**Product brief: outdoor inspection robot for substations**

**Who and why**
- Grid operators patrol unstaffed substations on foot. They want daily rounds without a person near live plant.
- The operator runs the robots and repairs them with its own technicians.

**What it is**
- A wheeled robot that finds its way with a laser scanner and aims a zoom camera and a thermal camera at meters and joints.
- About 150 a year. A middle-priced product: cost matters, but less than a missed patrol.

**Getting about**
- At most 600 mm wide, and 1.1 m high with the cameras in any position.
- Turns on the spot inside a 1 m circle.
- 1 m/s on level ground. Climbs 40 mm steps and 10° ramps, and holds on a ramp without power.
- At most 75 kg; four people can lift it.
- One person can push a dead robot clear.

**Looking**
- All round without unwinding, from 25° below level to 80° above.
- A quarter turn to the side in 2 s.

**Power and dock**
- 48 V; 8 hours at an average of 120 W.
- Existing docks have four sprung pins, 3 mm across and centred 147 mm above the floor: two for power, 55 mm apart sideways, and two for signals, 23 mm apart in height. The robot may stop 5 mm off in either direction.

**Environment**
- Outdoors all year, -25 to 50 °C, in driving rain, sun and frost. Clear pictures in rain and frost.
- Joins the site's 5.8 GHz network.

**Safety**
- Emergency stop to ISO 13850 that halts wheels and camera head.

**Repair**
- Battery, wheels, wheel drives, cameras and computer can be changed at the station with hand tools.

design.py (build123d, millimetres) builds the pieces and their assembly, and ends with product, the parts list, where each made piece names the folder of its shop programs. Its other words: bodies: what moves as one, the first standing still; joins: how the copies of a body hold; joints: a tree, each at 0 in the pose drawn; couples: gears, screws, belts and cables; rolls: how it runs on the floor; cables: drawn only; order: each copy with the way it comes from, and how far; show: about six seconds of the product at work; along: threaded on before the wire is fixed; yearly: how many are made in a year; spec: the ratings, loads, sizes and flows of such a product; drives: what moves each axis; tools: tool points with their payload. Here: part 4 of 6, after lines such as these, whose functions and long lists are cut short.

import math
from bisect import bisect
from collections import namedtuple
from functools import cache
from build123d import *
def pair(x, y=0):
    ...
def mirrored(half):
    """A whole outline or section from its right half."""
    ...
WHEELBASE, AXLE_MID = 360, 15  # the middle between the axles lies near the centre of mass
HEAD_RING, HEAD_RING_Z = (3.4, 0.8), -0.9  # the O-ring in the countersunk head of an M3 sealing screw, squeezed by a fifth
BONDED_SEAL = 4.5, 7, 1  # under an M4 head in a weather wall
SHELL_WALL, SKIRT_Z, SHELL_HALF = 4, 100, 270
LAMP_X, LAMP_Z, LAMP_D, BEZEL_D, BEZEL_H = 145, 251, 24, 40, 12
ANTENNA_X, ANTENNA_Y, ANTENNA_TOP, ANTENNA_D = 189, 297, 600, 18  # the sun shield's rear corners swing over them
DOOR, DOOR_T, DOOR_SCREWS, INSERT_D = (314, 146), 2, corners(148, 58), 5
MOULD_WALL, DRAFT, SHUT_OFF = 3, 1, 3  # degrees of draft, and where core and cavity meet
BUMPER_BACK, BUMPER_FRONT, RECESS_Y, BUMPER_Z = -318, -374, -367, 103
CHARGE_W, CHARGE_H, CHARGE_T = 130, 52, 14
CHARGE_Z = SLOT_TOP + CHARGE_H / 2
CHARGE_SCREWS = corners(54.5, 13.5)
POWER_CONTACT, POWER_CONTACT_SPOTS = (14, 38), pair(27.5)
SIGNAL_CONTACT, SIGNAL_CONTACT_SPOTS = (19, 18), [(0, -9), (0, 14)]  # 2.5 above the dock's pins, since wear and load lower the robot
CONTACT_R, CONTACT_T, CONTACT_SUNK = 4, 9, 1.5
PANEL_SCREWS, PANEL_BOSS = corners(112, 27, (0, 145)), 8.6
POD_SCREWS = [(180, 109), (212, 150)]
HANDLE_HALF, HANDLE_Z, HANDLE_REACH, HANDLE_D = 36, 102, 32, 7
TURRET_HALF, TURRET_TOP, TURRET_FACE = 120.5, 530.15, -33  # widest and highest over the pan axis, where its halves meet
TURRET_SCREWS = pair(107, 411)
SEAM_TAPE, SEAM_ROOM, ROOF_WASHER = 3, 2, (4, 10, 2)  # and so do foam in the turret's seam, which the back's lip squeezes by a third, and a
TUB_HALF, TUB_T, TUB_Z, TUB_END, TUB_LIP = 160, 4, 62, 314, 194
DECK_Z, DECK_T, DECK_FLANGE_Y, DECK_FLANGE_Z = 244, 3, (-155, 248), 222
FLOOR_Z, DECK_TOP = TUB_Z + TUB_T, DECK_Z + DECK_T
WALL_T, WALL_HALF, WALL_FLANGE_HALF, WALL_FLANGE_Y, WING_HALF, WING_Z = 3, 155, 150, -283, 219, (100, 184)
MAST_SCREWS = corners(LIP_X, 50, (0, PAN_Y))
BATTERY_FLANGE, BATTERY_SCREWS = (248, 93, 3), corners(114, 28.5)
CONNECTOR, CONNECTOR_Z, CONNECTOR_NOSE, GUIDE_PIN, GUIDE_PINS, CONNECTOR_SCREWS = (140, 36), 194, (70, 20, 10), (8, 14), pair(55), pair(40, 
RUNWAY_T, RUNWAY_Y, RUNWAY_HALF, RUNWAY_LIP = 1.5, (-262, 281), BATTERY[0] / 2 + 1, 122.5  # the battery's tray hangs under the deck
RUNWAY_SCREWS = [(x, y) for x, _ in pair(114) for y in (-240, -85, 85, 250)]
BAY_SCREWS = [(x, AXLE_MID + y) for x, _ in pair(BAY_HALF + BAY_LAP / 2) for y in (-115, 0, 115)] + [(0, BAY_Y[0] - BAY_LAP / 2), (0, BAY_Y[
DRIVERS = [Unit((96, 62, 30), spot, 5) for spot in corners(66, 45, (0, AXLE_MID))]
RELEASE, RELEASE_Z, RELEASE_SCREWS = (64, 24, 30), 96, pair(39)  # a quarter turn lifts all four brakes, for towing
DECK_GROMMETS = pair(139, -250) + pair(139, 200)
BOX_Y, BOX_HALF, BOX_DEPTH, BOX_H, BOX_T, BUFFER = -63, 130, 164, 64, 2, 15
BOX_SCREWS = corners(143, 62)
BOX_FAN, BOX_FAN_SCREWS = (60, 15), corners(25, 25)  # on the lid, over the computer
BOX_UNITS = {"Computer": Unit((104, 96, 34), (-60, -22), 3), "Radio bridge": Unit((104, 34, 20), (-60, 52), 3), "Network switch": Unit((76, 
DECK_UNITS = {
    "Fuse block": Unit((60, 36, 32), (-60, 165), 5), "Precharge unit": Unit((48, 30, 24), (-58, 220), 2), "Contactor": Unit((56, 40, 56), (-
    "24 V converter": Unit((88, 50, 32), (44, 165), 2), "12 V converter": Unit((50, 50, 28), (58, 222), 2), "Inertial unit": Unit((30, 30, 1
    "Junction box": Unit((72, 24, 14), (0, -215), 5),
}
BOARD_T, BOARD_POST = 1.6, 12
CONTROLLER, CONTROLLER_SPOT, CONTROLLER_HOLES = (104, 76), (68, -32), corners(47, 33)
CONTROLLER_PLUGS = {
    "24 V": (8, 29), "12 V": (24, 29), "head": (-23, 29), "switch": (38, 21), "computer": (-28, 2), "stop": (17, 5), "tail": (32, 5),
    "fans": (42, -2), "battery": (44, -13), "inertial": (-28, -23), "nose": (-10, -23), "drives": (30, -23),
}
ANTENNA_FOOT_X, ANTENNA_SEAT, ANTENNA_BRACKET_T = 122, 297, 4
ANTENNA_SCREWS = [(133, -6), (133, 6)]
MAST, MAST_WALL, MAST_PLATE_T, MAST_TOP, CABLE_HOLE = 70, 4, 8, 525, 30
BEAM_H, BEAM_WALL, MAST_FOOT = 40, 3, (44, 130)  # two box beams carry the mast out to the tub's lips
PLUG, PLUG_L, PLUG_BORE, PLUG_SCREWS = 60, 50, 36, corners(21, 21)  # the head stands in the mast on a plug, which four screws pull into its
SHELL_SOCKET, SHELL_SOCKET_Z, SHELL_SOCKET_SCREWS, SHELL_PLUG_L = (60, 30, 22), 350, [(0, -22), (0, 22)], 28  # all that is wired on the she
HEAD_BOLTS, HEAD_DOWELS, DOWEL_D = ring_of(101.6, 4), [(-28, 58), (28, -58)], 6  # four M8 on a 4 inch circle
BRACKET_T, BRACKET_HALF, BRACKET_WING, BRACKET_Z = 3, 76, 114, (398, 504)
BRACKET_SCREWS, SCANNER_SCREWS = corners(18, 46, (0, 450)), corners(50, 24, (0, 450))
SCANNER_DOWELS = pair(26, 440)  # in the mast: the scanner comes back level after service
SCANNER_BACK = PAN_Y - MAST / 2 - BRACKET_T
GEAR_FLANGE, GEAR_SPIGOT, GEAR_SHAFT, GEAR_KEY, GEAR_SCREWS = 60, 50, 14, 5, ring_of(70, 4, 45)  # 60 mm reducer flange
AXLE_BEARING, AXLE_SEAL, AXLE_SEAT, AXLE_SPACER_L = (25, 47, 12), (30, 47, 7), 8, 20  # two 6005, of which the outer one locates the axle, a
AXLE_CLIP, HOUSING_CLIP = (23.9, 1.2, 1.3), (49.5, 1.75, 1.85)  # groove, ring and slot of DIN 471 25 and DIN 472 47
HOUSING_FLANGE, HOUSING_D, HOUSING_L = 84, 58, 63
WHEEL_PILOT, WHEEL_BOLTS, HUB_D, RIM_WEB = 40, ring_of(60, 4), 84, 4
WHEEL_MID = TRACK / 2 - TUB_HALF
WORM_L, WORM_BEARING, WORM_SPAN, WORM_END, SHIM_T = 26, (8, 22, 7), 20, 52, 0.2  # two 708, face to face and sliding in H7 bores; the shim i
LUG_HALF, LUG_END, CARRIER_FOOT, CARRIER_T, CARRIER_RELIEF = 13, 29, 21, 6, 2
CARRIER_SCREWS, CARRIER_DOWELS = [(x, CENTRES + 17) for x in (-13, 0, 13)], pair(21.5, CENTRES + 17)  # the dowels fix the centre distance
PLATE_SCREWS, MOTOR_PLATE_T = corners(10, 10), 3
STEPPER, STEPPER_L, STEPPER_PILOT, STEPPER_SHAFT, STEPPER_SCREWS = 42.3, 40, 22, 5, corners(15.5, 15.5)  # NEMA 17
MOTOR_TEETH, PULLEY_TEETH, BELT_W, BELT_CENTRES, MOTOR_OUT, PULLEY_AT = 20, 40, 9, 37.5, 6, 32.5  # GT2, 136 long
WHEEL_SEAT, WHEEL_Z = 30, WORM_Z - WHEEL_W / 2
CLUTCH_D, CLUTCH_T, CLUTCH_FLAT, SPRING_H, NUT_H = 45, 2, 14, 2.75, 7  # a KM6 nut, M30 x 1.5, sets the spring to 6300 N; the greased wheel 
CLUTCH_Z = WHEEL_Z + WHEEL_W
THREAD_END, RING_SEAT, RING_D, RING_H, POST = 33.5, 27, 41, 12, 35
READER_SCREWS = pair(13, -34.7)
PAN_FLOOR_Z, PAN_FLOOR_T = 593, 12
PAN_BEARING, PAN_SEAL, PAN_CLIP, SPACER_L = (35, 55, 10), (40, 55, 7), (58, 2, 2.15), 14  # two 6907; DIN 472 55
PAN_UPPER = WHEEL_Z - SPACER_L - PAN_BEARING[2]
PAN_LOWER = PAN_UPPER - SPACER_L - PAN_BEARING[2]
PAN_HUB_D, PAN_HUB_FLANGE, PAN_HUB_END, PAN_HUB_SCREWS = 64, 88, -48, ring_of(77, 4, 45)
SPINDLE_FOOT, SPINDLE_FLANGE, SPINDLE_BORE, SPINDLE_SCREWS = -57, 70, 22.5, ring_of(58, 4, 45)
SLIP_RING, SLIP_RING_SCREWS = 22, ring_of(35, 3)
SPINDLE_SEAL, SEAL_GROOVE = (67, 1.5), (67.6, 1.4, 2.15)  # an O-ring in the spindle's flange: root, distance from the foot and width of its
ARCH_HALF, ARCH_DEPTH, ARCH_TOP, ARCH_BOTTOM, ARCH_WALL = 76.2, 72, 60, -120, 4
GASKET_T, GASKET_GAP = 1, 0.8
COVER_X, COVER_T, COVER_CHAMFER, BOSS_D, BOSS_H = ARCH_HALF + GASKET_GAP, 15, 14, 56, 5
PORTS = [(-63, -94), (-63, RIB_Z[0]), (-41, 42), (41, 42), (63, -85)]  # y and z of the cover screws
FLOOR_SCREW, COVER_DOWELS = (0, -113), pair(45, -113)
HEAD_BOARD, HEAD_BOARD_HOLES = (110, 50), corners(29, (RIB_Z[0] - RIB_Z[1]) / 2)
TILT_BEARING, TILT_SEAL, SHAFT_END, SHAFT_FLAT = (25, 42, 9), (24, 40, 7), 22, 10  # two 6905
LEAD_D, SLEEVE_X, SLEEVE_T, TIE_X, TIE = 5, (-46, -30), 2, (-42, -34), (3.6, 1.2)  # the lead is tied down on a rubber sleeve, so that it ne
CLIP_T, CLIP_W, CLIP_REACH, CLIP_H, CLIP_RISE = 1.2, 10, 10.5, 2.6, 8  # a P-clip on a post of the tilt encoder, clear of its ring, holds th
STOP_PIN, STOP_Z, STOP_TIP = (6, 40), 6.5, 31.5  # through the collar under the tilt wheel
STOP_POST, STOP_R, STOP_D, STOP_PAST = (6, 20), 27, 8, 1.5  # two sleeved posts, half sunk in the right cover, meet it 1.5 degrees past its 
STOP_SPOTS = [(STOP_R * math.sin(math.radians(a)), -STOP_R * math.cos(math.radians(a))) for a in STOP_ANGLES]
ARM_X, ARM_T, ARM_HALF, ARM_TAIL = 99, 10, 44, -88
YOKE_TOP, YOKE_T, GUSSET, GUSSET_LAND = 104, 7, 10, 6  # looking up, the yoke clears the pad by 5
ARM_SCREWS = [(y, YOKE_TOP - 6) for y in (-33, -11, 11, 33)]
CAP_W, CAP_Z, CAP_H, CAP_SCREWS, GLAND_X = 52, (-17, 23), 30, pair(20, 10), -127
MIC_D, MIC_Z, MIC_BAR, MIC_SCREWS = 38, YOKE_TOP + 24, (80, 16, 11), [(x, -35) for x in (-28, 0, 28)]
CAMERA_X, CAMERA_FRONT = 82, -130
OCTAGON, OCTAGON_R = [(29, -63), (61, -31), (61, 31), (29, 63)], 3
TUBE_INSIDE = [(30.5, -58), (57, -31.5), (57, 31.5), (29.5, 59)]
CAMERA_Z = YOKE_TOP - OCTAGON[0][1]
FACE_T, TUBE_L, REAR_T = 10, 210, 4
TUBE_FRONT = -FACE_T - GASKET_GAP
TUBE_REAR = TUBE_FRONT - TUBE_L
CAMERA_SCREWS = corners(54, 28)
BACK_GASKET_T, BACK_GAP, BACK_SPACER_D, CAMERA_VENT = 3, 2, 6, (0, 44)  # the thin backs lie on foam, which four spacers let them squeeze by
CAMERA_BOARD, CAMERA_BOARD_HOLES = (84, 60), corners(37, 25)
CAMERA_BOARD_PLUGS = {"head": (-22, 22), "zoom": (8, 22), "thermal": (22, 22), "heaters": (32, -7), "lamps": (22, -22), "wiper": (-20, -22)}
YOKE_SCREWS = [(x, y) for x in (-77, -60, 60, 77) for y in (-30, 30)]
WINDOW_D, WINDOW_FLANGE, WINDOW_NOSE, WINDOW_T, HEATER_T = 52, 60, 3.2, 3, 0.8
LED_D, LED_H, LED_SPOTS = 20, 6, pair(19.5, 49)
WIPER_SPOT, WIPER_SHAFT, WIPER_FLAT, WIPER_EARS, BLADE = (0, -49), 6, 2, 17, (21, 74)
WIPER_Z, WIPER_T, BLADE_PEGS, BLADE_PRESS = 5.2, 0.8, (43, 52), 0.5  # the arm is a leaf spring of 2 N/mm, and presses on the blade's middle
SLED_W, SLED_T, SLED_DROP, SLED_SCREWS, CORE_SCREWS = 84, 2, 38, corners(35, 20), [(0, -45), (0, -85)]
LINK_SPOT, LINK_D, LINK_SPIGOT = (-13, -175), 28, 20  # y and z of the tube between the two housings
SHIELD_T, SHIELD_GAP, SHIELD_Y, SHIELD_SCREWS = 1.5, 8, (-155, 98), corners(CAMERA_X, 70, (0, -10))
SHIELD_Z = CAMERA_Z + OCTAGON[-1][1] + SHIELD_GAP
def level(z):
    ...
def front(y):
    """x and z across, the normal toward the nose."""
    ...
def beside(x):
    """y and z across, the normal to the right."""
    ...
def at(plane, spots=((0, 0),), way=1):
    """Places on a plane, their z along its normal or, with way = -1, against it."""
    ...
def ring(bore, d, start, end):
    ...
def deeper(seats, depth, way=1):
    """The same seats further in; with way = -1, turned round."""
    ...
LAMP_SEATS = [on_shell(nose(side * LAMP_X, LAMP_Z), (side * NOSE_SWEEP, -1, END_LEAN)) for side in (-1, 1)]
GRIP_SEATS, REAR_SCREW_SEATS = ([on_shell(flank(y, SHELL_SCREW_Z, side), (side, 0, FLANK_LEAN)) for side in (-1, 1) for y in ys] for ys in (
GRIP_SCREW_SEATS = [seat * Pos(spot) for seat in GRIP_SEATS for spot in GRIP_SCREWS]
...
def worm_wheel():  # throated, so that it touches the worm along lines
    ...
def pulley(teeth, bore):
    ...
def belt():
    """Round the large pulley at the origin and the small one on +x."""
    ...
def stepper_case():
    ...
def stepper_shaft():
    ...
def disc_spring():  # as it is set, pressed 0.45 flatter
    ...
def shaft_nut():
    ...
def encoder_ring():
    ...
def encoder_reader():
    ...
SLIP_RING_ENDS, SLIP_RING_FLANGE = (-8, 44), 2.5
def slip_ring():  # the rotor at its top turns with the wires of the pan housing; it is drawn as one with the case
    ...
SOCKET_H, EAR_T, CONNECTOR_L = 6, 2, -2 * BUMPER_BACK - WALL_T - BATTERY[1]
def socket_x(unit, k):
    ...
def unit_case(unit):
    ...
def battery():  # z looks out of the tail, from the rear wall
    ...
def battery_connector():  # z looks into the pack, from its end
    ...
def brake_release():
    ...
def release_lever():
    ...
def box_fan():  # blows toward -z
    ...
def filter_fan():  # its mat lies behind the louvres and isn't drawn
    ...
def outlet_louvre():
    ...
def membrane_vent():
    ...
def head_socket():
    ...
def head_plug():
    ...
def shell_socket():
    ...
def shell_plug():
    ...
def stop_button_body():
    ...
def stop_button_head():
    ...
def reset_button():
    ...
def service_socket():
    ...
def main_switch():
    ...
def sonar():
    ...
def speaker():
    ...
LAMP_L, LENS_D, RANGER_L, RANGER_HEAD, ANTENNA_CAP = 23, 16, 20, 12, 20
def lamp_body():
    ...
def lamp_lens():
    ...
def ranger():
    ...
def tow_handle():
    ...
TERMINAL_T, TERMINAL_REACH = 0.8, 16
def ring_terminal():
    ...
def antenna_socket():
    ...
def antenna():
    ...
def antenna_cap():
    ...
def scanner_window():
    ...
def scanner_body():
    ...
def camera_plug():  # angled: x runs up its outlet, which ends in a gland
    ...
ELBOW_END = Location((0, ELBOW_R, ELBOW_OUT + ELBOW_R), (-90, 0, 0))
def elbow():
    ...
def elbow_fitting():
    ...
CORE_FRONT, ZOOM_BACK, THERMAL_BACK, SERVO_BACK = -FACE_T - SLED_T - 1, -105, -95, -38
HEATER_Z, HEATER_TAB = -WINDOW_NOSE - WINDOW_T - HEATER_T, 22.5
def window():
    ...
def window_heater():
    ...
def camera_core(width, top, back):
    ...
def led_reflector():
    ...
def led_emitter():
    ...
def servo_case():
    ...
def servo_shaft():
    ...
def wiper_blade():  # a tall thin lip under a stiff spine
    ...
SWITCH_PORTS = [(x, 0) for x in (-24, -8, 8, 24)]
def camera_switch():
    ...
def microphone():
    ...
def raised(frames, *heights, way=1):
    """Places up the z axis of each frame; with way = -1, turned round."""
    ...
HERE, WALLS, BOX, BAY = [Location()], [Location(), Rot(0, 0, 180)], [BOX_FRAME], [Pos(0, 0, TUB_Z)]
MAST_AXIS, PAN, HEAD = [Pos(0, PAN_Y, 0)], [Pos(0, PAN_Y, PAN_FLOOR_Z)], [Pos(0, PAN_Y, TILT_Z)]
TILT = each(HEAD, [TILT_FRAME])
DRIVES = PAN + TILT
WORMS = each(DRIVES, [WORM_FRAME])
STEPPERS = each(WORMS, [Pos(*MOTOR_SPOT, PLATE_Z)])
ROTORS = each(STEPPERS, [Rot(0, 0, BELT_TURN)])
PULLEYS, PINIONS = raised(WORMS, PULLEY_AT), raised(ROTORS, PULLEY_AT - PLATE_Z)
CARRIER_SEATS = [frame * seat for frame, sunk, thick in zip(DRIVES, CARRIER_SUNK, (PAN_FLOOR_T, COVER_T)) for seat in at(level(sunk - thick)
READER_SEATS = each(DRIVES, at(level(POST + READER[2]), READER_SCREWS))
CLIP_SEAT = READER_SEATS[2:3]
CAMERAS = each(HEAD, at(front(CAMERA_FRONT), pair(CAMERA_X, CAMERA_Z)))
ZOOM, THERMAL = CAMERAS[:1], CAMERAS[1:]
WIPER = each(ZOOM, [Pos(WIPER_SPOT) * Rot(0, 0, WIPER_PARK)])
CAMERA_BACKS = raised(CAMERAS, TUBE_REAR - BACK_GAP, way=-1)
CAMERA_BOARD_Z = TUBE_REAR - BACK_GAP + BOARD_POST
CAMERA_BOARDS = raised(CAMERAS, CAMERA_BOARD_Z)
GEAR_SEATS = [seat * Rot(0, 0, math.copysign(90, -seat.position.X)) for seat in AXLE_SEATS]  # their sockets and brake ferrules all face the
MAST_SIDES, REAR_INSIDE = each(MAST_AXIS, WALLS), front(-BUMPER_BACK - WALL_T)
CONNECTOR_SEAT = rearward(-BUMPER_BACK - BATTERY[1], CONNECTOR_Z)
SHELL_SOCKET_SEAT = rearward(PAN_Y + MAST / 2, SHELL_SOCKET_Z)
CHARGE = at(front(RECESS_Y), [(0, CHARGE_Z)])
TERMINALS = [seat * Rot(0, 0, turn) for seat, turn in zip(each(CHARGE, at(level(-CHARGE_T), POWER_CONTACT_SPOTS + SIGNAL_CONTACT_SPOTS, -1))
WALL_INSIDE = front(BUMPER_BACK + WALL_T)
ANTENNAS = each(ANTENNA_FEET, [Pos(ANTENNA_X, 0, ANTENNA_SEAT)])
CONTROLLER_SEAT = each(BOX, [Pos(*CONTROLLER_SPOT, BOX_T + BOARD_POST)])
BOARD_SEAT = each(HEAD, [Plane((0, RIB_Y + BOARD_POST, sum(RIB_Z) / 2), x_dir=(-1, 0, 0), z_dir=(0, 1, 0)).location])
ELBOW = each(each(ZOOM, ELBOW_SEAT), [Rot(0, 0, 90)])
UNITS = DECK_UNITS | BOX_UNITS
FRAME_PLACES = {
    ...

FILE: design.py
    "Deck grommet": at(level(DECK_TOP), DECK_GROMMETS), "Wall grommet": at(front(BUMPER_BACK), [(0, CHARGE_Z)]), "Tub grommet": SIDE_PORTS,
    # bumper
    "Nose panel": HERE, "Left pod": HERE, "Right pod": HERE,
    "Panel screw": at(WALL_INSIDE, PANEL_SCREWS, -1), "Pod screw": at(WALL_INSIDE, mirrored(POD_SCREWS), -1),
    "Front sonar": CONE_SEATS, "Drop ranger": RANGER_SEATS,
    "Tow handle": at(front(BUMPER_BACK), [(0, HANDLE_Z)]), "Handle screw": at(WALL_INSIDE, pair(HANDLE_HALF, HANDLE_Z), -1),
    "Charging plate": CHARGE,
    "Power contact": each(CHARGE, at(level(-CONTACT_T - CONTACT_SUNK), POWER_CONTACT_SPOTS)),
    "Signal contact": each(CHARGE, at(level(-CONTACT_T - CONTACT_SUNK), SIGNAL_CONTACT_SPOTS)),
    "Ring terminal": TERMINALS, "Contact screw": raised(TERMINALS, TERMINAL_T),
    "Charging plate post": each(CHARGE, at(level(-CHARGE_T - POST), CHARGE_SCREWS)), "Charging plate screw": each(CHARGE, at(level(-6), CHARGE_SCREWS)),
    # wheel drives
    "Gear motor": GEAR_SEATS, "Axle housing": AXLE_SEATS, "Axle screw": each(AXLE_SEATS, at(level(8), GEAR_SCREWS)),
    "Axle bearing outer ring": raised(AXLE_SEATS, AXLE_SEAT, OUTER_BEARING_Z),
    "Housing circlip": raised(AXLE_SEATS, OUTER_BEARING_Z - HOUSING_CLIP[1]), "Axle seal": raised(AXLE_SEATS, HOUSING_L, way=-1),
    "Drive hatch": BAY, "Hatch screw": each(BAY, at(level(-TUB_T), BAY_SCREWS, -1)),
    "Motor driver": each(BAY, at(Plane.XY, [unit.spot for unit in DRIVERS])), "Driver screw": each(BAY, at(level(EAR_T), DRIVER_SCREWS)),
    "Brake release": [RELEASE_SEAT], "Brake release lever": [RELEASE_SEAT], "Release screw": each([RELEASE_SEAT], at(level(3), RELEASE_SCREWS)),
    # supply and controls
    "Battery": [BATTERY_SEAT], "Battery nut": at(REAR_INSIDE, BATTERY_NUTS), "Battery screw": each([BATTERY_SEAT], at(level(BATTERY_FLANGE[2]), BATTERY_SCREWS)),
    "Battery tray": HERE, "Battery tray nut": at(level(DECK_Z - RUNWAY_T), RUNWAY_SCREWS, -1), "Battery tray screw": at(level(DECK_TOP), RUNWAY_SCREWS),
    "Battery connector": [CONNECTOR_SEAT], "Connector screw": at(front(BUMPER_BACK), CONNECTOR_SCREWS),
    **{name: at(level(DECK_TOP), [unit.spot]) for name, unit in DECK_UNITS.items()}, "Unit screw": at(level(DECK_TOP + EAR_T), DECK_UNIT_SCREWS),
    "Box mount": each(BOX, at(level(-BUFFER), BOX_SCREWS)), "Electronics tray": BOX, "Electronics lid": BOX,
    "Lid screw": each(BOX, at(level(2 * BOX_T), BOX_SCREWS)), "Box grommet": each(BOX, BOX_PORTS),
    "Box fan": each(BOX, at(level(BOX_H), [BOX_FAN_SPOT])), "Lid nut": each(BOX, at(level(BOX_H - BOX_T), LID_NUTS, -1)), "Fan screw": each(BOX, at(level(BOX_H + BOX_FAN[1] / 2), LID_NUTS)),
    **{name: each(BOX, at(level(BOX_T), [unit.spot])) for name, unit in BOX_UNITS.items()}, "Tray screw": each(BOX, at(level(BOX_T + EAR_T), BOX_UNIT_SCREWS)),
    "Controller board": CONTROLLER_SEAT, "Post screw": each(BOX, at(Plane.XY, CONTROLLER_POSTS, -1)),
    "Antenna bracket": ANTENNA_FEET, "Antenna screw": each(ANTENNA_FEET, at(level(DECK_TOP + ANTENNA_BRACKET_T), ANTENNA_SCREWS)),
    "Antenna socket": ANTENNAS, "Antenna nut": raised(ANTENNAS, -ANTENNA_BRACKET_T, way=-1), "Antenna": ANTENNAS,
    "Antenna sleeve": ANTENNAS, "Antenna cap": raised(ANTENNAS, ANTENNA_TOP - ANTENNA_SEAT - ANTENNA_CAP),
    # mast, scanner and turret
    "Mast foot": raised(MAST_SIDES, DECK_TOP), "Mast beam": raised(MAST_SIDES, MAST_Z[0] + BEAM_H / 2), "Mast tube": MAST_AXIS, "Mast head": raised(MAST_AXIS, MAST_TOP),
    "Mast screw": at(level(MAST_Z[0]), MAST_SCREWS),
    "Mast plug": MAST_AXIS, "Plug screw": each(MAST_AXIS, at(level(MAST_TOP), PLUG_SCREWS)), "Mast top screw": each(MAST_AXIS, PLUG_SEATS),
    "Head socket": each(MAST_AXIS, [HEAD_SOCKET_SEAT]), "Head plug": each(MAST_AXIS, [HEAD_SOCKET_SEAT]),
    "Head dowel": each(MAST_AXIS, at(level(MAST_Z[1]), HEAD_DOWELS)), "Head bolt": each(MAST_AXIS, at(level(MAST_Z[1]), HEAD_BOLTS, -1)),
    "Shell socket": [SHELL_SOCKET_SEAT], "Shell plug": [SHELL_SOCKET_SEAT], "Socket screw": each([SHELL_SOCKET_SEAT], at(level(3), SHELL_SOCKET_SCREWS)),
    "Scanner bracket": HERE, "Bracket screw": at(front(SCANNER_BACK), BRACKET_SCREWS), "Scanner dowel": at(front(SCANNER_BACK + BRACKET_T + MAST_WALL), SCANNER_DOWELS),
    "Laser scanner": HERE, "Scanner window": HERE, "Scanner screw": at(front(SCANNER_BACK + BRACKET_T), SCANNER_SCREWS, -1),
    "Turret front": HERE, "Turret back": HERE, "Turret screw": at(front(TURRET_FACE), TURRET_SCREWS),
    "Left seam seal": HERE, "Right seam seal": HERE, "Roof washer": deeper(ROOF_SEATS, 0.25), "Roof screw": raised(ROOF_SEATS, 0.8 * ROOF_WASHER[2]),
    "Filter fan": [FILTER_FAN_SEAT], "Speaker": deeper([SPEAKER_SEAT], MOULD_WALL),
    # shell
    "Body shell": HERE, "Roof dam": [DAM_SEAT],
    "Shell washer": raised(GRIP_SCREW_SEATS, MOULD_WALL) + REAR_SCREW_SEATS, "Shell screw": raised(REAR_SCREW_SEATS, 1), "Grip screw": raised(GRIP_SCREW_SEATS, MOULD_WALL + 1),
    "Sonar": SONAR_SEATS, "Nose seal": HERE, "Tail seal": HERE, "Outlet louvre": LOUVRE_SEATS, "Grip": each(GRIP_SEATS, [GRIP_FACE.location.inverse()]),
    "Tail door": [DOOR_SEAT], "Door insert": INSERT_SEATS, "Door screw": raised(INSERT_SEATS, DOOR_T),
    "Lamp bezel": LAMP_SEATS, "Lamp": raised(LAMP_SEATS, BEZEL_H), "Lamp lens": raised(LAMP_SEATS, BEZEL_H), "Lamp nut": deeper(LAMP_SEATS, SHELL_WALL, -1),
    "Main switch": CONTROL_SEATS[:1], "Stop button": CONTROL_SEATS[1:2], "Stop button head": CONTROL_SEATS[1:2], "Reset button": CONTROL_SEATS[2:3], "Service socket": CONTROL_SEATS[3:],
    "Panel nut": deeper(CONTROL_SEATS, SHELL_WALL, -1),
    # what stands still of the pan axis
    "Pan base": MAST_AXIS, "Foot seal": raised(MAST_AXIS, MAST_TOP), "Pan spindle": PAN, "Spindle screw": each(MAST_AXIS, at(level(MAST_TOP + 5.5), SPINDLE_SCREWS, -1)),
    "Spindle seal": raised(PAN, sum(GROOVE_Z) / 2),
    "Pan bearing inner ring": raised(PAN, PAN_LOWER, PAN_UPPER), "Inner spacer": raised(PAN, PAN_UPPER - SPACER_L, WHEEL_Z - SPACER_L),
    "Slip ring": raised(PAN, SPINDLE_FOOT), "Slip ring screw": each(PAN, at(level(SPINDLE_FOOT - SLIP_RING_FLANGE), SLIP_RING_SCREWS, -1)),
}

BOARD_PLACES = {  # the controller's, then the head board's
    "Board post": each(CONTROLLER_SEAT, at(level(-BOARD_POST), CONTROLLER_HOLES)) + each(BOARD_SEAT, at(level(-BOARD_POST), HEAD_BOARD_HOLES)),
    "Board screw": each(CONTROLLER_SEAT, at(level(BOARD_T), CONTROLLER_HOLES)) + each(BOARD_SEAT, at(level(BOARD_T), HEAD_BOARD_HOLES)),
}
WHEEL_PLACES = {
    "Gear motor shaft": AXLE_SEATS, "Axle key": AXLE_SEATS, "Stub axle": AXLE_SEATS, "Axle spacer": raised(AXLE_SEATS, OUTER_BEARING_Z - AXLE_SPACER_L),
    "Axle bearing inner ring": raised(AXLE_SEATS, AXLE_SEAT, OUTER_BEARING_Z), "Axle circlip": raised(AXLE_SEATS, AXLE_SEAT - AXLE_CLIP[1]),
    "Inner rim": raised(AXLE_SEATS, RIM_SPLIT, way=-1), "Outer rim": raised(AXLE_SEATS, RIM_SPLIT), "Tyre": raised(AXLE_SEATS, WHEEL_MID),
    "Wheel bolt": each(AXLE_SEATS, at(level(RIM_SPLIT + RIM_WEB), WHEEL_BOLTS)), "Axle plug": raised(AXLE_SEATS, AXLE_END),
}
CLUTCH_PLACES = {  # on the pan spindle, then on the tilt shaft
    "Worm wheel": raised(DRIVES, WHEEL_Z), "Clutch plate": raised(DRIVES, CLUTCH_Z), "Disc spring": raised(DRIVES, CLUTCH_Z + CLUTCH_T),
    "Clutch nut": raised(DRIVES, CLUTCH_Z + CLUTCH_T + SPRING_H), "Encoder ring": raised(DRIVES, POST),
    "Ring screw": each(DRIVES, at(beside(RING_SEAT / 2 + 6), [(0, POST + RING_H - 3)])),
}
WORM_PLACES = {
    "Worm": WORMS, "Worm shim": raised(WORMS, WORM_SPAN - SHIM_T), "Worm bearing inner ring": raised(WORMS, -PLATE_Z, WORM_SPAN), "Worm pulley": PULLEYS,
    "Pulley screw": each(PULLEYS, at(beside(WORM_FLAT + 6), [(0, PULLEY_SCREW_Z)])),
}
ROTOR_PLACES = {"Stepper shaft": ROTORS, "Motor pulley": PINIONS, "Pinion screw": each(PINIONS, at(beside(STEPPER_FLAT + 6), [(0, PULLEY_SCREW_Z)]))}
PAN_PLACES = {
    "Pan hub": PAN, "Pan bearing outer ring": raised(PAN, PAN_LOWER, PAN_UPPER), "Outer spacer": raised(PAN, PAN_UPPER - SPACER_L),
    "Pan circlip": raised(PAN, PAN_LOWER - PAN_CLIP[1]), "Pan seal": raised(PAN, PAN_HUB_END),
    "Pan floor": PAN, "Hub screw": each(PAN, at(level(-PAN_FLOOR_T - 6), PAN_HUB_SCREWS, -1)),
    "Cover dowel": each(HEAD, [seat for side in (-1, 1) for seat in at(beside(side * (ARCH_HALF - 6)), COVER_DOWELS, side)]),
    "Worm carrier": DRIVES, "Worm bearing outer ring": raised(WORMS, -PLATE_Z, WORM_SPAN), "Motor plate": raised(WORMS, PLATE_Z),
    "Carrier seal": CARRIER_SEATS, "Carrier screw": raised(CARRIER_SEATS, BONDED_SEAL[2]),
    "Carrier dowel": each(DRIVES, at(level(CARRIER_T - 16), CARRIER_DOWELS)),
    "Plate screw": each(WORMS, at(level(PLATE_Z + MOTOR_PLATE_T), PLATE_SCREWS)),
    "Stepper motor": [STEPPERS[0], STEPPERS[1] * Rot(0, 0, 90)], "Stepper screw": each(STEPPERS, at(level(MOTOR_PLATE_T), STEPPER_SCREWS)),
    "Belt": each(PULLEYS, [Pos(0, 0, 1.5) * Rot(0, 0, BELT_TURN)]),
    "Reader post": each(DRIVES, at(Plane.XY, READER_SCREWS)), "Encoder reader": raised(DRIVES, POST), "Reader screw": READER_SEATS[:2] + READER_SEATS[3:],
    "Clip spacer": CLIP_SEAT, "Lead clip": each(CLIP_SEAT, [Location((0, 0, CLIP_RISE), (0, 0, 90))]), "Clip screw": raised(CLIP_SEAT, CLIP_RISE + CLIP_H),
    "Floor gasket": each(HEAD, [front(way * (FLOOR_DEPTH + GASKET_GAP / 2)).location for way in (-1, 1)]),
    "Pan housing": HEAD, "Tilt pad": HEAD, "Housing screw": each(HEAD, ARCH_SEATS), "Head board": BOARD_SEAT, "Housing vent": each(HEAD, HOUSING_VENT_SEAT),
    "Rib screw": each(HEAD, BOARD_SEATS), "Rib seal": raised(each(HEAD, BOARD_SEATS), HEAD_RING_Z),
    "Side gasket": each(HEAD, [beside(side * (ARCH_HALF + GASKET_GAP / 2)).location for side in (-1, 1)]), "Left cover": HEAD, "Right cover": HEAD,
    "Cover screw": each(HEAD, [seat for side in (-1, 1) for seat in at(beside(side * (COVER_X + COVER_SEAT)), PORTS + [FLOOR_SCREW], side)]),
    "Tilt bearing outer ring": raised(TILT, 2 * COVER_X, -TILT_BEARING[2]), "Wave washer": raised(TILT, 2 * COVER_X + TILT_BEARING[2]),
    "Tilt seal": each(HEAD, [at(beside(side * (COVER_X + COVER_T + BOSS_H - 0.5)), way=-side)[0] for side in (-1, 1)]),
    "Stop post": each(TILT, at(level(-STOP_POST[1] / 2), STOP_SPOTS)), "Stop buffer": each(TILT, at(Plane.XY, STOP_SPOTS)),
}
HEAD_PLACES = {
    "Tilt shaft": TILT, "Tilt bearing inner ring": raised(TILT, 2 * COVER_X, -TILT_BEARING[2]), "Stop pin": each(TILT, at(front(STOP_PIN[1] - STOP_TIP), [(0, STOP_Z)])),
    "Camera socket": raised(TILT, SHAFT_LEFT), "Camera plug": raised(TILT, SHAFT_LEFT), "Lead sleeve": TILT, "Lead tie": raised(TILT, *(COVER_X - x for x in TIE_X)),
    "Left arm": HEAD, "Right arm": HEAD, "Shaft washer": each(HEAD, at(beside(ARM_X + ARM_T))), "Shaft screw": each(HEAD, at(beside(ARM_X + ARM_T + 1.5))),
    "Arm screw": each(HEAD, [seat for side in (-1, 1) for seat in at(beside(side * (ARM_X + ARM_T)), ARM_SCREWS, side)]),
    "Pinch screw": each(HEAD, PINCH_SEATS),
    "Yoke plate": HEAD, "Yoke screw": each(HEAD, at(level(YOKE_TOP - YOKE_T), YOKE_SCREWS, -1)),
    "Cable cap": HEAD, "Cap screw": each(HEAD, at(beside(-ARM_X - ARM_T - 8), CAP_SCREWS, -1)),
    "Cable elbow": ELBOW, "Elbow gland": each(ELBOW, [ELBOW_END]), "Elbow nut": deeper(ELBOW, OCTAGON[1][0] - TUBE_INSIDE[1][0], -1),
    "Lead bush": each(HEAD, at(level(CAMERA_Z + LINK_SPOT[0] - LINK_D / 2), [(0, CAMERA_FRONT - LINK_SPOT[1])], -1)), "Microphone holder": HEAD, "Microphone": each(HEAD, MIC_SEAT), "Holder screw": each(HEAD, at(level(YOKE_TOP - YOKE_T), MIC_SCREWS, -1)),
    "Zoom housing": ZOOM, "Thermal housing": THERMAL, "Link tube": each(ZOOM, at(beside(CAMERA_X), [LINK_SPOT])),
    "Zoom face": ZOOM, "Thermal face": THERMAL, "Face screw": each(CAMERAS, at(Plane.XY, CAMERA_SCREWS)),
    "Front gasket": raised(CAMERAS, TUBE_FRONT + GASKET_GAP / 2), "Back gasket": raised(CAMERAS, TUBE_REAR - BACK_GAP / 2), "Back spacer": each(CAMERAS, at(level(TUBE_REAR - BACK_GAP), CAMERA_SCREWS)),
    "Camera back": CAMERA_BACKS, "Back screw": each(CAMERA_BACKS, at(level(REAR_T), CAMERA_SCREWS)), "Camera vent": each(CAMERA_BACKS, at(level(REAR_T), [CAMERA_VENT])),
    "Camera post": each(CAMERA_BOARDS, at(level(-BOARD_POST), CAMERA_BOARD_HOLES)), "Camera post screw": each(CAMERA_BACKS, at(level(REAR_T), CAMERA_BOARD_HOLES)),
    "Camera post seal": each(CAMERA_BACKS, at(level(REAR_T + HEAD_RING_Z), CAMERA_BOARD_HOLES)),
    "Camera board": CAMERA_BOARDS[:1], "Camera switch": CAMERA_BOARDS[1:], "Camera board screw": each(CAMERA_BOARDS, at(level(BOARD_T), CAMERA_BOARD_HOLES)),
    "Quartz window": ZOOM, "Germanium window": THERMAL, "Window seal": raised(CAMERAS, 0.6 - WINDOW_NOSE), "Window heater": raised(CAMERAS, HEATER_Z),
    "Window ring": raised(CAMERAS, -FACE_T), "Camera sled": CAMERAS, "Sled screw": each(CAMERAS, at(level(-FACE_T - SLED_T), SLED_SCREWS, -1)),
    "Zoom camera": ZOOM, "Thermal camera": THERMAL, "Core screw": each(CAMERAS, at(front(-SLED_DROP - SLED_T), CORE_SCREWS)),
    "Head lamp": each(ZOOM, at(Plane.XY, LED_SPOTS)), "Head lamp emitter": each(ZOOM, at(Plane.XY, LED_SPOTS)),
    "Wiper servo": each(ZOOM, [Pos(WIPER_SPOT)]), "Servo screw": each(ZOOM, at(level(-FACE_T - 2), WIPER_SCREWS, -1)), "Wiper seal": raised(WIPER, 1 - FACE_T),
    "Sun shield": HEAD, "Shield spacer": each(HEAD, at(level(SHIELD_Z - SHIELD_GAP), SHIELD_SCREWS)), "Shield screw": each(HEAD, at(level(SHIELD_Z + SHIELD_T), SHIELD_SCREWS)),
}
WIPER_PLACES = {"Wiper shaft": WIPER, "Wiper arm": raised(WIPER, WIPER_Z), "Wiper blade": WIPER, "Wiper washer": raised(WIPER, WIPER_Z + WIPER_T), "Wiper screw": raised(WIPER, WIPER_Z + WIPER_T + 0.8)}
PLACES = FRAME_PLACES | BOARD_PLACES | WHEEL_PLACES | CLUTCH_PLACES | WORM_PLACES | ROTOR_PLACES | PAN_PLACES | HEAD_PLACES | WIPER_PLACES

if __name__ == "__main__":
    assembly = Compound(children=[
        *[place * make_tub() for place in PLACES["Tub"]],  # Tub
        *[place * make_front_wall() for place in PLACES["Front wall"]],  # Front wall
        *[place * make_rear_wall() for place in PLACES["Rear wall"]],  # Rear wall
        *[place * make_deck() for place in PLACES["Deck"]],  # Deck
        *[place * clinch_nut(5) for place in PLACES["Tub nut"]],  # Tub nut
        *[place * clinch_nut(6) for place in PLACES["Mast nut"]],  # Mast nut
        *[place * clinch_nut(5) for place in PLACES["Wall nut"]],  # Wall nut
        *[place * clinch_nut(5) for place in PLACES["Deck nut"]],  # Deck nut
        *[place * clinch_nut(4) for place in PLACES["Unit nut"]],  # Unit nut
        *[place * clinch_nut(4) for place in PLACES["Post nut"]],  # Post nut
        *[place * clinch_nut(4) for place in PLACES["Flange nut"]],  # Flange nut
        *[place * clinch_nut(4) for place in PLACES["Tray nut"]],  # Tray nut
        *[place * clinch_nut(4) for place in PLACES["Bracket nut"]],  # Bracket nut
        *[place * screw("Floor screw") for place in PLACES["Floor screw"]],  # Floor screw, thread lock
        *[place * screw("Deck screw") for place in PLACES["Deck screw"]],  # Deck screw, thread lock
        *[place * grommet(DECK_T) for place in PLACES["Deck grommet"]],  # Deck grommet
        *[place * grommet(WALL_T) for place in PLACES["Wall grommet"]],  # Wall grommet
        *[place * grommet(TUB_T) for place in PLACES["Tub grommet"]],  # Tub grommet
        *[place * make_nose_panel() for place in PLACES["Nose panel"]],  # Nose panel
        *[place * make_left_pod() for place in PLACES["Left pod"]],  # Left pod
        *[place * make_right_pod() for place in PLACES["Right pod"]],  # Right pod
        *[place * screw("Panel screw") for place in PLACES["Panel screw"]],  # Panel screw
        *[place * screw("Pod screw") for place in PLACES["Pod screw"]],  # Pod screw
        *[place * sonar() for place in PLACES["Front sonar"]],  # Front sonar
        *[place * ranger() for place in PLACES["Drop ranger"]],  # Drop ranger
        *[place * tow_handle() for place in PLACES["Tow handle"]],  # Tow handle
        *[place * screw("Handle screw") for place in PLACES["Handle screw"]],  # Handle screw, thread lock
        *[place * make_charging_plate() for place in PLACES["Charging plate"]],  # Charging plate
        *[place * make_power_contact() for place in PLACES["Power contact"]],  # Power contact
        *[place * make_signal_contact() for place in PLACES["Signal contact"]],  # Signal contact
        *[place * ring_terminal() for place in PLACES["Ring terminal"]],  # Ring terminal
        *[place * screw("Contact screw") for place in PLACES["Contact screw"]],  # Contact screw, nylon locking patch
        *[place * standoff(4, 7, POST, 8) for place in PLACES["Charging plate post"]],  # Charging plate post
        *[place * screw("Charging plate screw") for place in PLACES["Charging plate screw"]],  # Charging plate screw, nylon locking patch
        *[place * gear_motor_case() for place in PLACES["Gear motor"]],  # Gear motor
        *[place * make_axle_housing() for place in PLACES["Axle housing"]],  # Axle housing
        *[place * screw("Axle screw") for place in PLACES["Axle screw"]],  # Axle screw, thread lock
        *[place * outer_ring("6005") for place in PLACES["Axle bearing outer ring"]],  # Axle bearing outer ring
        *[place * circlip(*HOUSING_CLIP[:2], -4.4) for place in PLACES["Housing circlip"]],  # Housing circlip
        *[place * shaft_seal(*AXLE_SEAL) for place in PLACES["Axle seal"]],  # Axle seal
        *[place * unit_case(DRIVERS[0]) for place in PLACES["Motor driver"]],  # Motor driver
        *[place * screw("Driver screw") for place in PLACES["Driver screw"]],  # Driver screw, thread lock
        *[place * make_drive_hatch() for place in PLACES["Drive hatch"]],  # Drive hatch
        *[place * screw("Hatch screw") for place in PLACES["Hatch screw"]],  # Hatch screw, thread lock
        *[place * brake_release() for place in PLACES["Brake release"]],  # Brake release
        *[place * release_lever() for place in PLACES["Brake release lever"]],  # Brake release lever
        *[place * screw("Release screw") for place in PLACES["Release screw"]],  # Release screw, thread lock
        *[place * battery() for place in PLACES["Battery"]],  # Battery
        *[place * clinch_nut(5) for place in PLACES["Battery nut"]],  # Battery nut
        *[place * screw("Battery screw") for place in PLACES["Battery screw"]],  # Battery screw, nylon locking patch
        *[place * make_battery_tray() for place in PLACES["Battery tray"]],  # Battery tray
        *[place * clinch_nut(4) for place in PLACES["Battery tray nut"]],  # Battery tray nut
        *[place * screw("Battery tray screw") for place in PLACES["Battery tray screw"]],  # Battery tray screw, thread lock
        *[place * battery_connector() for place in PLACES["Battery connector"]],  # Battery connector
        *[place * screw("Connector screw") for place in PLACES["Connector screw"]],  # Connector screw, thread lock
        *[place * unit_case(UNITS["Fuse block"]) for place in PLACES["Fuse block"]],  # Fuse block
        *[place * unit_case(UNITS["Precharge unit"]) for place in PLACES["Precharge unit"]],  # Precharge unit
        *[place * unit_case(UNITS["Contactor"]) for place in PLACES["Contactor"]],  # Contactor
        *[place * unit_case(UNITS["Stop relay"]) for place in PLACES["Stop relay"]],  # Stop relay
        *[place * unit_case(UNITS["24 V converter"]) for place in PLACES["24 V converter"]],  # 24 V converter
        *[place * unit_case(UNITS["12 V converter"]) for place in PLACES["12 V converter"]],  # 12 V converter
        *[place * unit_case(UNITS["Inertial unit"]) for place in PLACES["Inertial unit"]],  # Inertial unit
        *[place * unit_case(UNITS["Junction box"]) for place in PLACES["Junction box"]],  # Junction box
        *[place * screw("Unit screw") for place in PLACES["Unit screw"]],  # Unit screw, thread lock
        *[place * box_mount() for place in PLACES["Box mount"]],  # Box mount
        *[place * make_electronics_tray() for place in PLACES["Electronics tray"]],  # Electronics tray
        *[place * make_electronics_lid() for place in PLACES["Electronics lid"]],  # Electronics lid
        *[place * screw("Lid screw") for place in PLACES["Lid screw"]],  # Lid screw, thread lock
        *[place * box_fan() for place in PLACES["Box fan"]],  # Box fan
        *[place * clinch_nut(4) for place in PLACES["Lid nut"]],  # Lid nut
        *[place * screw("Fan screw") for place in PLACES["Fan screw"]],  # Fan screw, nylon locking patch
        *[place * grommet(BOX_T) for place in PLACES["Box grommet"]],  # Box grommet
        *[place * unit_case(UNITS["Computer"]) for place in PLACES["Computer"]],  # Computer
        *[place * unit_case(UNITS["Radio bridge"]) for place in PLACES["Radio bridge"]],  # Radio bridge
        *[place * unit_case(UNITS["Network switch"]) for place in PLACES["Network switch"]],  # Network switch
        *[place * screw("Tray screw") for place in PLACES["Tray screw"]],  # Tray screw, thread lock
        *[place * make_controller_board() for place in PLACES["Controller board"]],  # Controller board
        *[place * screw("Post screw") for place in PLACES["Post screw"]],  # Post screw, thread lock
        *[place * make_antenna_bracket() for place in PLACES["Antenna bracket"]],  # Antenna bracket
        *[place * screw("Antenna screw") for place in PLACES["Antenna screw"]],  # Antenna screw, thread lock
        *[place * antenna_socket() for place in PLACES["Antenna socket"]],  # Antenna socket
        *[place * lock_nut(16, 19, 2.8) for place in PLACES["Antenna nut"]],  # Antenna nut
        *[place * antenna() for place in PLACES["Antenna"]],  # Antenna
        *[place * antenna_sleeve() for place in PLACES["Antenna sleeve"]],  # Antenna sleeve
        *[place * antenna_cap() for place in PLACES["Antenna cap"]],  # Antenna cap
        *[place * make_mast_foot() for place in PLACES["Mast foot"]],  # Mast foot
        *[place * make_mast_beam() for place in PLACES["Mast beam"]],  # Mast beam
        *[place * make_mast_tube() for place in PLACES["Mast tube"]],  # Mast tube
        *[place * make_mast_head() for place in PLACES["Mast head"]],  # Mast head
        *[place * screw("Mast screw") for place in PLACES["Mast screw"]],  # Mast screw, thread lock
        *[place * make_mast_plug() for place in PLACES["Mast plug"]],  # Mast plug
        *[place * screw("Plug screw") for place in PLACES["Plug screw"]],  # Plug screw, thread lock
        *[place * screw("Mast top screw") for place in PLACES["Mast top screw"]],  # Mast top screw, thread lock
        *[place * head_socket() for place in PLACES["Head socket"]],  # Head socket
        *[place * head_plug() for place in PLACES["Head plug"]],  # Head plug
        *[place * dowel(DOWEL_D, 16) for place in PLACES["Head dowel"]],  # Head dowel
        *[place * screw("Head bolt") for place in PLACES["Head bolt"]],  # Head bolt, thread lock
        *[place * shell_socket() for place in PLACES["Shell socket"]],  # Shell socket
        *[place * screw("Socket screw") for place in PLACES["Socket screw"]],  # Socket screw, thread lock
        *[place * shell_plug() for place in PLACES["Shell plug"]],  # Shell plug
        *[place * dowel(4, 12) for place in PLACES["Scanner dowel"]],  # Scanner dowel
        *[place * make_scanner_bracket() for place in PLACES["Scanner bracket"]],  # Scanner bracket
        *[place * screw("Bracket screw") for place in PLACES["Bracket screw"]],  # Bracket screw, thread lock
        *[place * scanner_body() for place in PLACES["Laser scanner"]],  # Laser scanner
        *[place * scanner_window() for place in PLACES["Scanner window"]],  # Scanner window
        *[place * screw("Scanner screw") for place in PLACES["Scanner screw"]],  # Scanner screw, thread lock
        *[place * make_turret_front() for place in PLACES["Turret front"]],  # Turret front
        *[place * make_turret_back() for place in PLACES["Turret back"]],  # Turret back
        *[place * screw("Turret screw") for place in PLACES["Turret screw"]],  # Turret screw, nylon locking patch
        *[place * seam_seal(-1) for place in PLACES["Left seam seal"]],  # Left seam seal
        *[place * seam_seal(1) for place in PLACES["Right seam seal"]],  # Right seam seal
        *[place * lathed(*ring(*ROOF_WASHER[:2], 0, ROOF_WASHER[2])) for place in PLACES["Roof washer"]],  # Roof washer
        *[place * screw("Roof screw") for place in PLACES["Roof screw"]],  # Roof screw, nylon locking patch
        *[place * filter_fan() for place in PLACES["Filter fan"]],  # Filter fan
        *[place * speaker() for place in PLACES["Speaker"]],  # Speaker
        *[place * make_body_shell() for place in PLACES["Body shell"]],  # Body shell
        *[place * lathed(*ring(5.3, 15, 0, 1)) for place in PLACES["Shell washer"]],  # Shell washer
        *[place * screw("Shell screw") for place in PLACES["Shell screw"]],  # Shell screw, nylon locking patch
        *[place * roof_dam() for place in PLACES["Roof dam"]],  # Roof dam
        *[place * sonar() for place in PLACES["Sonar"]],  # Sonar
        *[place * deck_seal(-1) for place in PLACES["Nose seal"]],  # Nose seal
        *[place * deck_seal(1) for place in PLACES["Tail seal"]],  # Tail seal
        *[place * outlet_louvre() for place in PLACES["Outlet louvre"]],  # Outlet louvre
        *[place * make_grip() for place in PLACES["Grip"]],  # Grip
        *[place * screw("Grip screw") for place in PLACES["Grip screw"]],  # Grip screw, nylon locking patch
        *[place * make_tail_door() for place in PLACES["Tail door"]],  # Tail door
        *[place * lathed(*ring(4, INSERT_D, -SHELL_WALL, 0)) for place in PLACES["Door insert"]],  # Door insert
        *[place * screw("Door screw") for place in PLACES["Door screw"]],  # Door screw, nylon locking patch
        *[place * make_lamp_bezel() for place in PLACES["Lamp bezel"]],  # Lamp bezel
        *[place * lamp_body() for place in PLACES["Lamp"]],  # Lamp
        *[place * lamp_lens() for place in PLACES["Lamp lens"]],  # Lamp lens
        *[place * lock_nut(16, 19, 2.8) for place in PLACES["Lamp nut"]],  # Lamp nut
        *[place * main_switch() for place in PLACES["Main switch"]],  # Main switch
        *[place * stop_button_body() for place in PLACES["Stop button"]],  # Stop button
        *[place * stop_button_head() for place in PLACES["Stop button head"]],  # Stop button head
        *[place * reset_button() for place in PLACES["Reset button"]],  # Reset button
        *[place * service_socket() for place in PLACES["Service socket"]],  # Service socket
        *[place * lock_nut(22, 26, 3) for place in PLACES["Panel nut"]],  # Panel nut
        *[place * make_pan_base() for place in PLACES["Pan base"]],  # Pan base
        *[place * foot_seal() for place in PLACES["Foot seal"]],  # Foot seal
        *[place * make_pan_spindle() for place in PLACES["Pan spindle"]],  # Pan spindle
        *[place * screw("Spindle screw") for place in PLACES["Spindle screw"]],  # Spindle screw, thread lock
        *[place * o_ring(*SPINDLE_SEAL) for place in PLACES["Spindle seal"]],  # Spindle seal
        *[place * inner_ring("6907") for place in PLACES["Pan bearing inner ring"]],  # Pan bearing inner ring
        *[place * make_inner_spacer() for place in PLACES["Inner spacer"]],  # Inner spacer
        *[place * slip_ring() for place in PLACES["Slip ring"]],  # Slip ring
        *[place * screw("Slip ring screw") for place in PLACES["Slip ring screw"]],  # Slip ring screw, nylon locking patch
        *[place * standoff(3, 5.5, BOARD_POST) for place in PLACES["Board post"]],  # Board post
        *[place * screw("Board screw") for place in PLACES["Board screw"]],  # Board screw, thread lock
        *[place * gear_motor_shaft() for place in PLACES["Gear motor shaft"]],  # Gear motor shaft
        *[place * axle_key() for place in PLACES["Axle key"]],  # Axle key
        *[place * make_stub_axle() for place in PLACES["Stub axle"]],  # Stub axle
        *[place * make_axle_spacer() for place in PLACES["Axle spacer"]],  # Axle spacer
        *[place * inner_ring("6005") for place in PLACES["Axle bearing inner ring"]],  # Axle bearing inner ring
        *[place * circlip(*AXLE_CLIP[:2], 3) for place in PLACES["Axle circlip"]],  # Axle circlip
        *[place * make_inner_rim() for place in PLACES["Inner rim"]],  # Inner rim
        *[place * make_outer_rim() for place in PLACES["Outer rim"]],  # Outer rim
        *[place * tyre() for place in PLACES["Tyre"]],  # Tyre
        *[place * screw("Wheel bolt") for place in PLACES["Wheel bolt"]],  # Wheel bolt, thread lock
        *[place * axle_plug() for place in PLACES["Axle plug"]],  # Axle plug
        *[place * worm_wheel() for place in PLACES["Worm wheel"]],  # Worm wheel
        *[place * make_clutch_plate() for place in PLACES["Clutch plate"]],  # Clutch plate
        *[place * disc_spring() for place in PLACES["Disc spring"]],  # Disc spring
        *[place * shaft_nut() for place in PLACES["Clutch nut"]],  # Clutch nut
        *[place * encoder_ring() for place in PLACES["Encoder ring"]],  # Encoder ring
        *[place * screw("Ring screw") for place in PLACES["Ring screw"]],  # Ring screw, thread lock
        *[place * worm() for place in PLACES["Worm"]],  # Worm
        *[place * lathed(*ring(WORM_BEARING[0] + 0.1, 14, 0, SHIM_T)) for place in PLACES["Worm shim"]],  # Worm shim
        *[place * inner_ring("708") for place in PLACES["Worm bearing inner ring"]],  # Worm bearing inner ring
        *[place * pulley(PULLEY_TEETH, WORM_BEARING[0]) for place in PLACES["Worm pulley"]],  # Worm pulley
        *[place * screw("Pulley screw") for place in PLACES["Pulley screw"]],  # Pulley screw, thread lock
        *[place * stepper_shaft() for place in PLACES["Stepper shaft"]],  # Stepper shaft
        *[place * pulley(MOTOR_TEETH, STEPPER_SHAFT) for place in PLACES["Motor pulley"]],  # Motor pulley
        *[place * screw("Pinion screw") for place in PLACES["Pinion screw"]],  # Pinion screw, thread lock
        *[place * make_pan_hub() for place in PLACES["Pan hub"]],  # Pan hub
        *[place * outer_ring("6907") for place in PLACES["Pan bearing outer ring"]],  # Pan bearing outer ring
        *[place * make_outer_spacer() for place in PLACES["Outer spacer"]],  # Outer spacer
        *[place * circlip(*PAN_CLIP[:2], -5) for place in PLACES["Pan circlip"]],  # Pan circlip

        *[place * shaft_seal(*PAN_SEAL) for place in PLACES["Pan seal"]],  # Pan seal
        *[place * make_pan_floor() for place in PLACES["Pan floor"]],  # Pan floor
        *[place * screw("Hub screw") for place in PLACES["Hub screw"]],  # Hub screw, thread lock
        *[place * dowel(4, 12) for place in PLACES["Cover dowel"]],  # Cover dowel
        *[place * make_worm_carrier() for place in PLACES["Worm carrier"]],  # Worm carrier
        *[place * outer_ring("708") for place in PLACES["Worm bearing outer ring"]],  # Worm bearing outer ring
        *[place * make_motor_plate() for place in PLACES["Motor plate"]],  # Motor plate
        *[place * lathed(*ring(*BONDED_SEAL[:2], 0, BONDED_SEAL[2])) for place in PLACES["Carrier seal"]],  # Carrier seal
        *[place * screw("Carrier screw") for place in PLACES["Carrier screw"]],  # Carrier screw, thread lock
        *[place * dowel(4, 16) for place in PLACES["Carrier dowel"]],  # Carrier dowel
        *[place * screw("Plate screw") for place in PLACES["Plate screw"]],  # Plate screw, thread lock
        *[place * stepper_case() for place in PLACES["Stepper motor"]],  # Stepper motor
        *[place * screw("Stepper screw") for place in PLACES["Stepper screw"]],  # Stepper screw, thread lock
        *[place * belt() for place in PLACES["Belt"]],  # Belt
        *[place * standoff(4, 7, POST, 8) for place in PLACES["Reader post"]],  # Reader post
        *[place * encoder_reader() for place in PLACES["Encoder reader"]],  # Encoder reader
        *[place * lathed(*ring(4.3, 8, 0, CLIP_RISE)) for place in PLACES["Clip spacer"]],  # Clip spacer
        *[place * lead_clip() for place in PLACES["Lead clip"]],  # Lead clip
        *[place * screw("Clip screw") for place in PLACES["Clip screw"]],  # Clip screw, nylon locking patch
        *[place * screw("Reader screw") for place in PLACES["Reader screw"]],  # Reader screw, nylon locking patch
        *[place * make_floor_gasket() for place in PLACES["Floor gasket"]],  # Floor gasket
        *[place * make_pan_housing() for place in PLACES["Pan housing"]],  # Pan housing
        *[place * screw("Housing screw") for place in PLACES["Housing screw"]],  # Housing screw, thread lock
        *[place * make_head_board() for place in PLACES["Head board"]],  # Head board
        *[place * screw("Rib screw") for place in PLACES["Rib screw"]],  # Rib screw, thread lock
        *[place * o_ring(*HEAD_RING) for place in PLACES["Rib seal"]],  # Rib seal
        *[place * membrane_vent() for place in PLACES["Housing vent"]],  # Housing vent
        *[place * tilt_pad() for place in PLACES["Tilt pad"]],  # Tilt pad
        *[place * make_side_gasket() for place in PLACES["Side gasket"]],  # Side gasket
        *[place * make_left_cover() for place in PLACES["Left cover"]],  # Left cover
        *[place * make_right_cover() for place in PLACES["Right cover"]],  # Right cover
        *[place * screw("Cover screw") for place in PLACES["Cover screw"]],  # Cover screw, thread lock
        *[place * outer_ring("6905") for place in PLACES["Tilt bearing outer ring"]],  # Tilt bearing outer ring
        *[place * lathed(*ring(36, TILT_BEARING[1] - 1, 0, WAVE_H)) for place in PLACES["Wave washer"]],  # Wave washer
        *[place * shaft_seal(*TILT_SEAL) for place in PLACES["Tilt seal"]],  # Tilt seal
        *[place * dowel(*STOP_POST) for place in PLACES["Stop post"]],  # Stop post
        *[place * stop_buffer() for place in PLACES["Stop buffer"]],  # Stop buffer
        *[place * make_tilt_shaft() for place in PLACES["Tilt shaft"]],  # Tilt shaft
        *[place * inner_ring("6905") for place in PLACES["Tilt bearing inner ring"]],  # Tilt bearing inner ring
        *[place * dowel(*STOP_PIN) for place in PLACES["Stop pin"]],  # Stop pin
        *[place * head_socket() for place in PLACES["Camera socket"]],  # Camera socket
        *[place * lead_sleeve() for place in PLACES["Lead sleeve"]],  # Lead sleeve
        *[place * lead_tie() for place in PLACES["Lead tie"]],  # Lead tie
        *[place * make_left_arm() for place in PLACES["Left arm"]],  # Left arm
        *[place * make_right_arm() for place in PLACES["Right arm"]],  # Right arm
        *[place * lathed(*ring(6.4, 30, 0, 1.5)) for place in PLACES["Shaft washer"]],  # Shaft washer
        *[place * screw("Shaft screw") for place in PLACES["Shaft screw"]],  # Shaft screw, thread lock
        *[place * screw("Arm screw") for place in PLACES["Arm screw"]],  # Arm screw, thread lock
        *[place * screw("Pinch screw") for place in PLACES["Pinch screw"]],  # Pinch screw, thread lock
        *[place * make_yoke_plate() for place in PLACES["Yoke plate"]],  # Yoke plate
        *[place * screw("Yoke screw") for place in PLACES["Yoke screw"]],  # Yoke screw, thread lock
        *[place * make_cable_cap() for place in PLACES["Cable cap"]],  # Cable cap
        *[place * screw("Cap screw") for place in PLACES["Cap screw"]],  # Cap screw, thread lock
        *[place * camera_plug() for place in PLACES["Camera plug"]],  # Camera plug
        *[place * elbow() for place in PLACES["Cable elbow"]],  # Cable elbow
        *[place * elbow_fitting() for place in PLACES["Elbow gland"]],  # Elbow gland
        *[place * lock_nut(16, 19, 2.8) for place in PLACES["Elbow nut"]],  # Elbow nut
        *[place * lathed((2, -6), (4.2, -6, 0.4), (4.2, 0), (7, 0), (7, 1.5), (2, 1.5)) for place in PLACES["Lead bush"]],  # Lead bush
        *[place * make_microphone_holder() for place in PLACES["Microphone holder"]],  # Microphone holder
        *[place * microphone() for place in PLACES["Microphone"]],  # Microphone
        *[place * screw("Holder screw") for place in PLACES["Holder screw"]],  # Holder screw
        *[place * make_zoom_housing() for place in PLACES["Zoom housing"]],  # Zoom housing
        *[place * make_thermal_housing() for place in PLACES["Thermal housing"]],  # Thermal housing
        *[place * make_link_tube() for place in PLACES["Link tube"]],  # Link tube
        *[place * make_zoom_face() for place in PLACES["Zoom face"]],  # Zoom face
        *[place * make_thermal_face() for place in PLACES["Thermal face"]],  # Thermal face
        *[place * screw("Face screw") for place in PLACES["Face screw"]],  # Face screw, thread lock
        *[place * make_camera_gasket() for place in PLACES["Front gasket"]],  # Front gasket
        *[place * make_back_gasket() for place in PLACES["Back gasket"]],  # Back gasket
        *[place * lathed(*ring(3.2, BACK_SPACER_D, 0, BACK_GAP)) for place in PLACES["Back spacer"]],  # Back spacer
        *[place * make_camera_back() for place in PLACES["Camera back"]],  # Camera back
        *[place * screw("Back screw") for place in PLACES["Back screw"]],  # Back screw, thread lock
        *[place * membrane_vent() for place in PLACES["Camera vent"]],  # Camera vent
        *[place * standoff(3, 5.5, BOARD_POST) for place in PLACES["Camera post"]],  # Camera post
        *[place * screw("Camera post screw") for place in PLACES["Camera post screw"]],  # Camera post screw, thread lock
        *[place * o_ring(*HEAD_RING) for place in PLACES["Camera post seal"]],  # Camera post seal
        *[place * make_camera_board() for place in PLACES["Camera board"]],  # Camera board
        *[place * camera_switch() for place in PLACES["Camera switch"]],  # Camera switch
        *[place * screw("Camera board screw") for place in PLACES["Camera board screw"]],  # Camera board screw, thread lock
        *[place * window() for place in PLACES["Quartz window"]],  # Quartz window
        *[place * window() for place in PLACES["Germanium window"]],  # Germanium window
        *[place * o_ring(57, 1.5) for place in PLACES["Window seal"]],  # Window seal
        *[place * window_heater() for place in PLACES["Window heater"]],  # Window heater
        *[place * make_window_ring() for place in PLACES["Window ring"]],  # Window ring
        *[place * make_camera_sled() for place in PLACES["Camera sled"]],  # Camera sled
        *[place * screw("Sled screw") for place in PLACES["Sled screw"]],  # Sled screw, thread lock
        *[place * camera_core(50, 25, ZOOM_BACK) for place in PLACES["Zoom camera"]],  # Zoom camera
        *[place * camera_core(45, 22, THERMAL_BACK) for place in PLACES["Thermal camera"]],  # Thermal camera
        *[place * screw("Core screw") for place in PLACES["Core screw"]],  # Core screw, thread lock
        *[place * led_reflector() for place in PLACES["Head lamp"]],  # Head lamp
        *[place * led_emitter() for place in PLACES["Head lamp emitter"]],  # Head lamp emitter
        *[place * servo_case() for place in PLACES["Wiper servo"]],  # Wiper servo
        *[place * screw("Servo screw") for place in PLACES["Servo screw"]],  # Servo screw, thread lock
        *[place * o_ring(WIPER_SHAFT - 0.3, 1.5) for place in PLACES["Wiper seal"]],  # Wiper seal
        *[place * make_sun_shield() for place in PLACES["Sun shield"]],  # Sun shield
        *[place * lathed(*ring(4.3, 8, 0, SHIELD_GAP)) for place in PLACES["Shield spacer"]],  # Shield spacer
        *[place * screw("Shield screw") for place in PLACES["Shield screw"]],  # Shield screw, thread lock
        *[place * servo_shaft() for place in PLACES["Wiper shaft"]],  # Wiper shaft
        *[place * make_wiper_arm() for place in PLACES["Wiper arm"]],  # Wiper arm
        *[place * wiper_blade() for place in PLACES["Wiper blade"]],  # Wiper blade
        *[place * lathed(*ring(3.2, 9, 0, 0.8)) for place in PLACES["Wiper washer"]],  # Wiper washer
        *[place * screw("Wiper screw") for place in PLACES["Wiper screw"]],  # Wiper screw, thread lock
    ])


# ================================================================ cables
# Their plugs and ties are left out, and so is the slack that lets the hatch be lowered and the covers be lifted
def cable(d, *way, body="frame", frame=Location(), bend=None):
    """A cable along a polyline whose corners are rounded to the radius bend, or else to a little over three diameters."""
    points = [(frame * Pos(p)).position for p in way]
    legs = [(b - a).normalized() for a, b in zip(points, points[1:])]
    stations = [(points[0], legs[0])]
    for corner, before, after in zip(points[1:], legs, legs[1:]):
        reach = (bend or 3.1 * d) * math.tan(math.radians(before.get_angle(after)) / 2)
        stations += [(corner - before * reach, before), (corner + after * reach, after)]
    stations.append((points[-1], legs[-1]))
    return {"d": d, "finish": "black rubber", "through": [station(body, *each_one) for each_one in stations]}


def station(body, point, direction):
    return [body, [round(c, 2) for c in point], [round(c, 3) for c in direction]]


def flipped(way, x=-1, y=1):
    return [(p[0] * x, p[1] * y, p[2]) for p in map(tuple, way)]


def rising(point, z):
    """A lead that rises from a point to that height."""
    return [tuple(point), (point[0], point[1], z)]


def socket(name, k, z):
    unit = UNITS[name]
    return rising(tuple((PLACES[name][0] * Pos(socket_x(unit, k), 0, unit.size[2] + SOCKET_H)).position), z)


def driver(k, z):
    """A socket of the rear right driver, counted from the middle of the tub; y counts from the middle between the axles."""
    unit = DRIVERS[-1]
    return rising((unit.spot[0] + socket_x(unit, k), unit.spot[1] - AXLE_MID, TUB_Z + unit.size[2] + SOCKET_H), z)


def in_tub(way, x=1, y=1):
    """Such a way, mirrored about the middle between the wheels."""
    return [(p[0], p[1] + AXLE_MID, p[2]) for p in flipped(way, x, y)]


def controller(plug, z, aside=0):
    return rising(tuple((CONTROLLER_SEAT[0] * Pos(aside, 0) * Pos(*CONTROLLER_PLUGS[plug], BOARD_T)).position), z)


def camera_board(plug, z, aside=0):
    """In the zoom camera's frame."""
    x, y = CAMERA_BOARD_PLUGS[plug]
    return rising((x + aside, y, CAMERA_BOARD_Z + BOARD_T), z)


def switch_port(k, z):
    """In the thermal camera's frame."""
    return rising((*SWITCH_PORTS[k], CAMERA_BOARD_Z + BOARD_T + SOCKET_H), z)
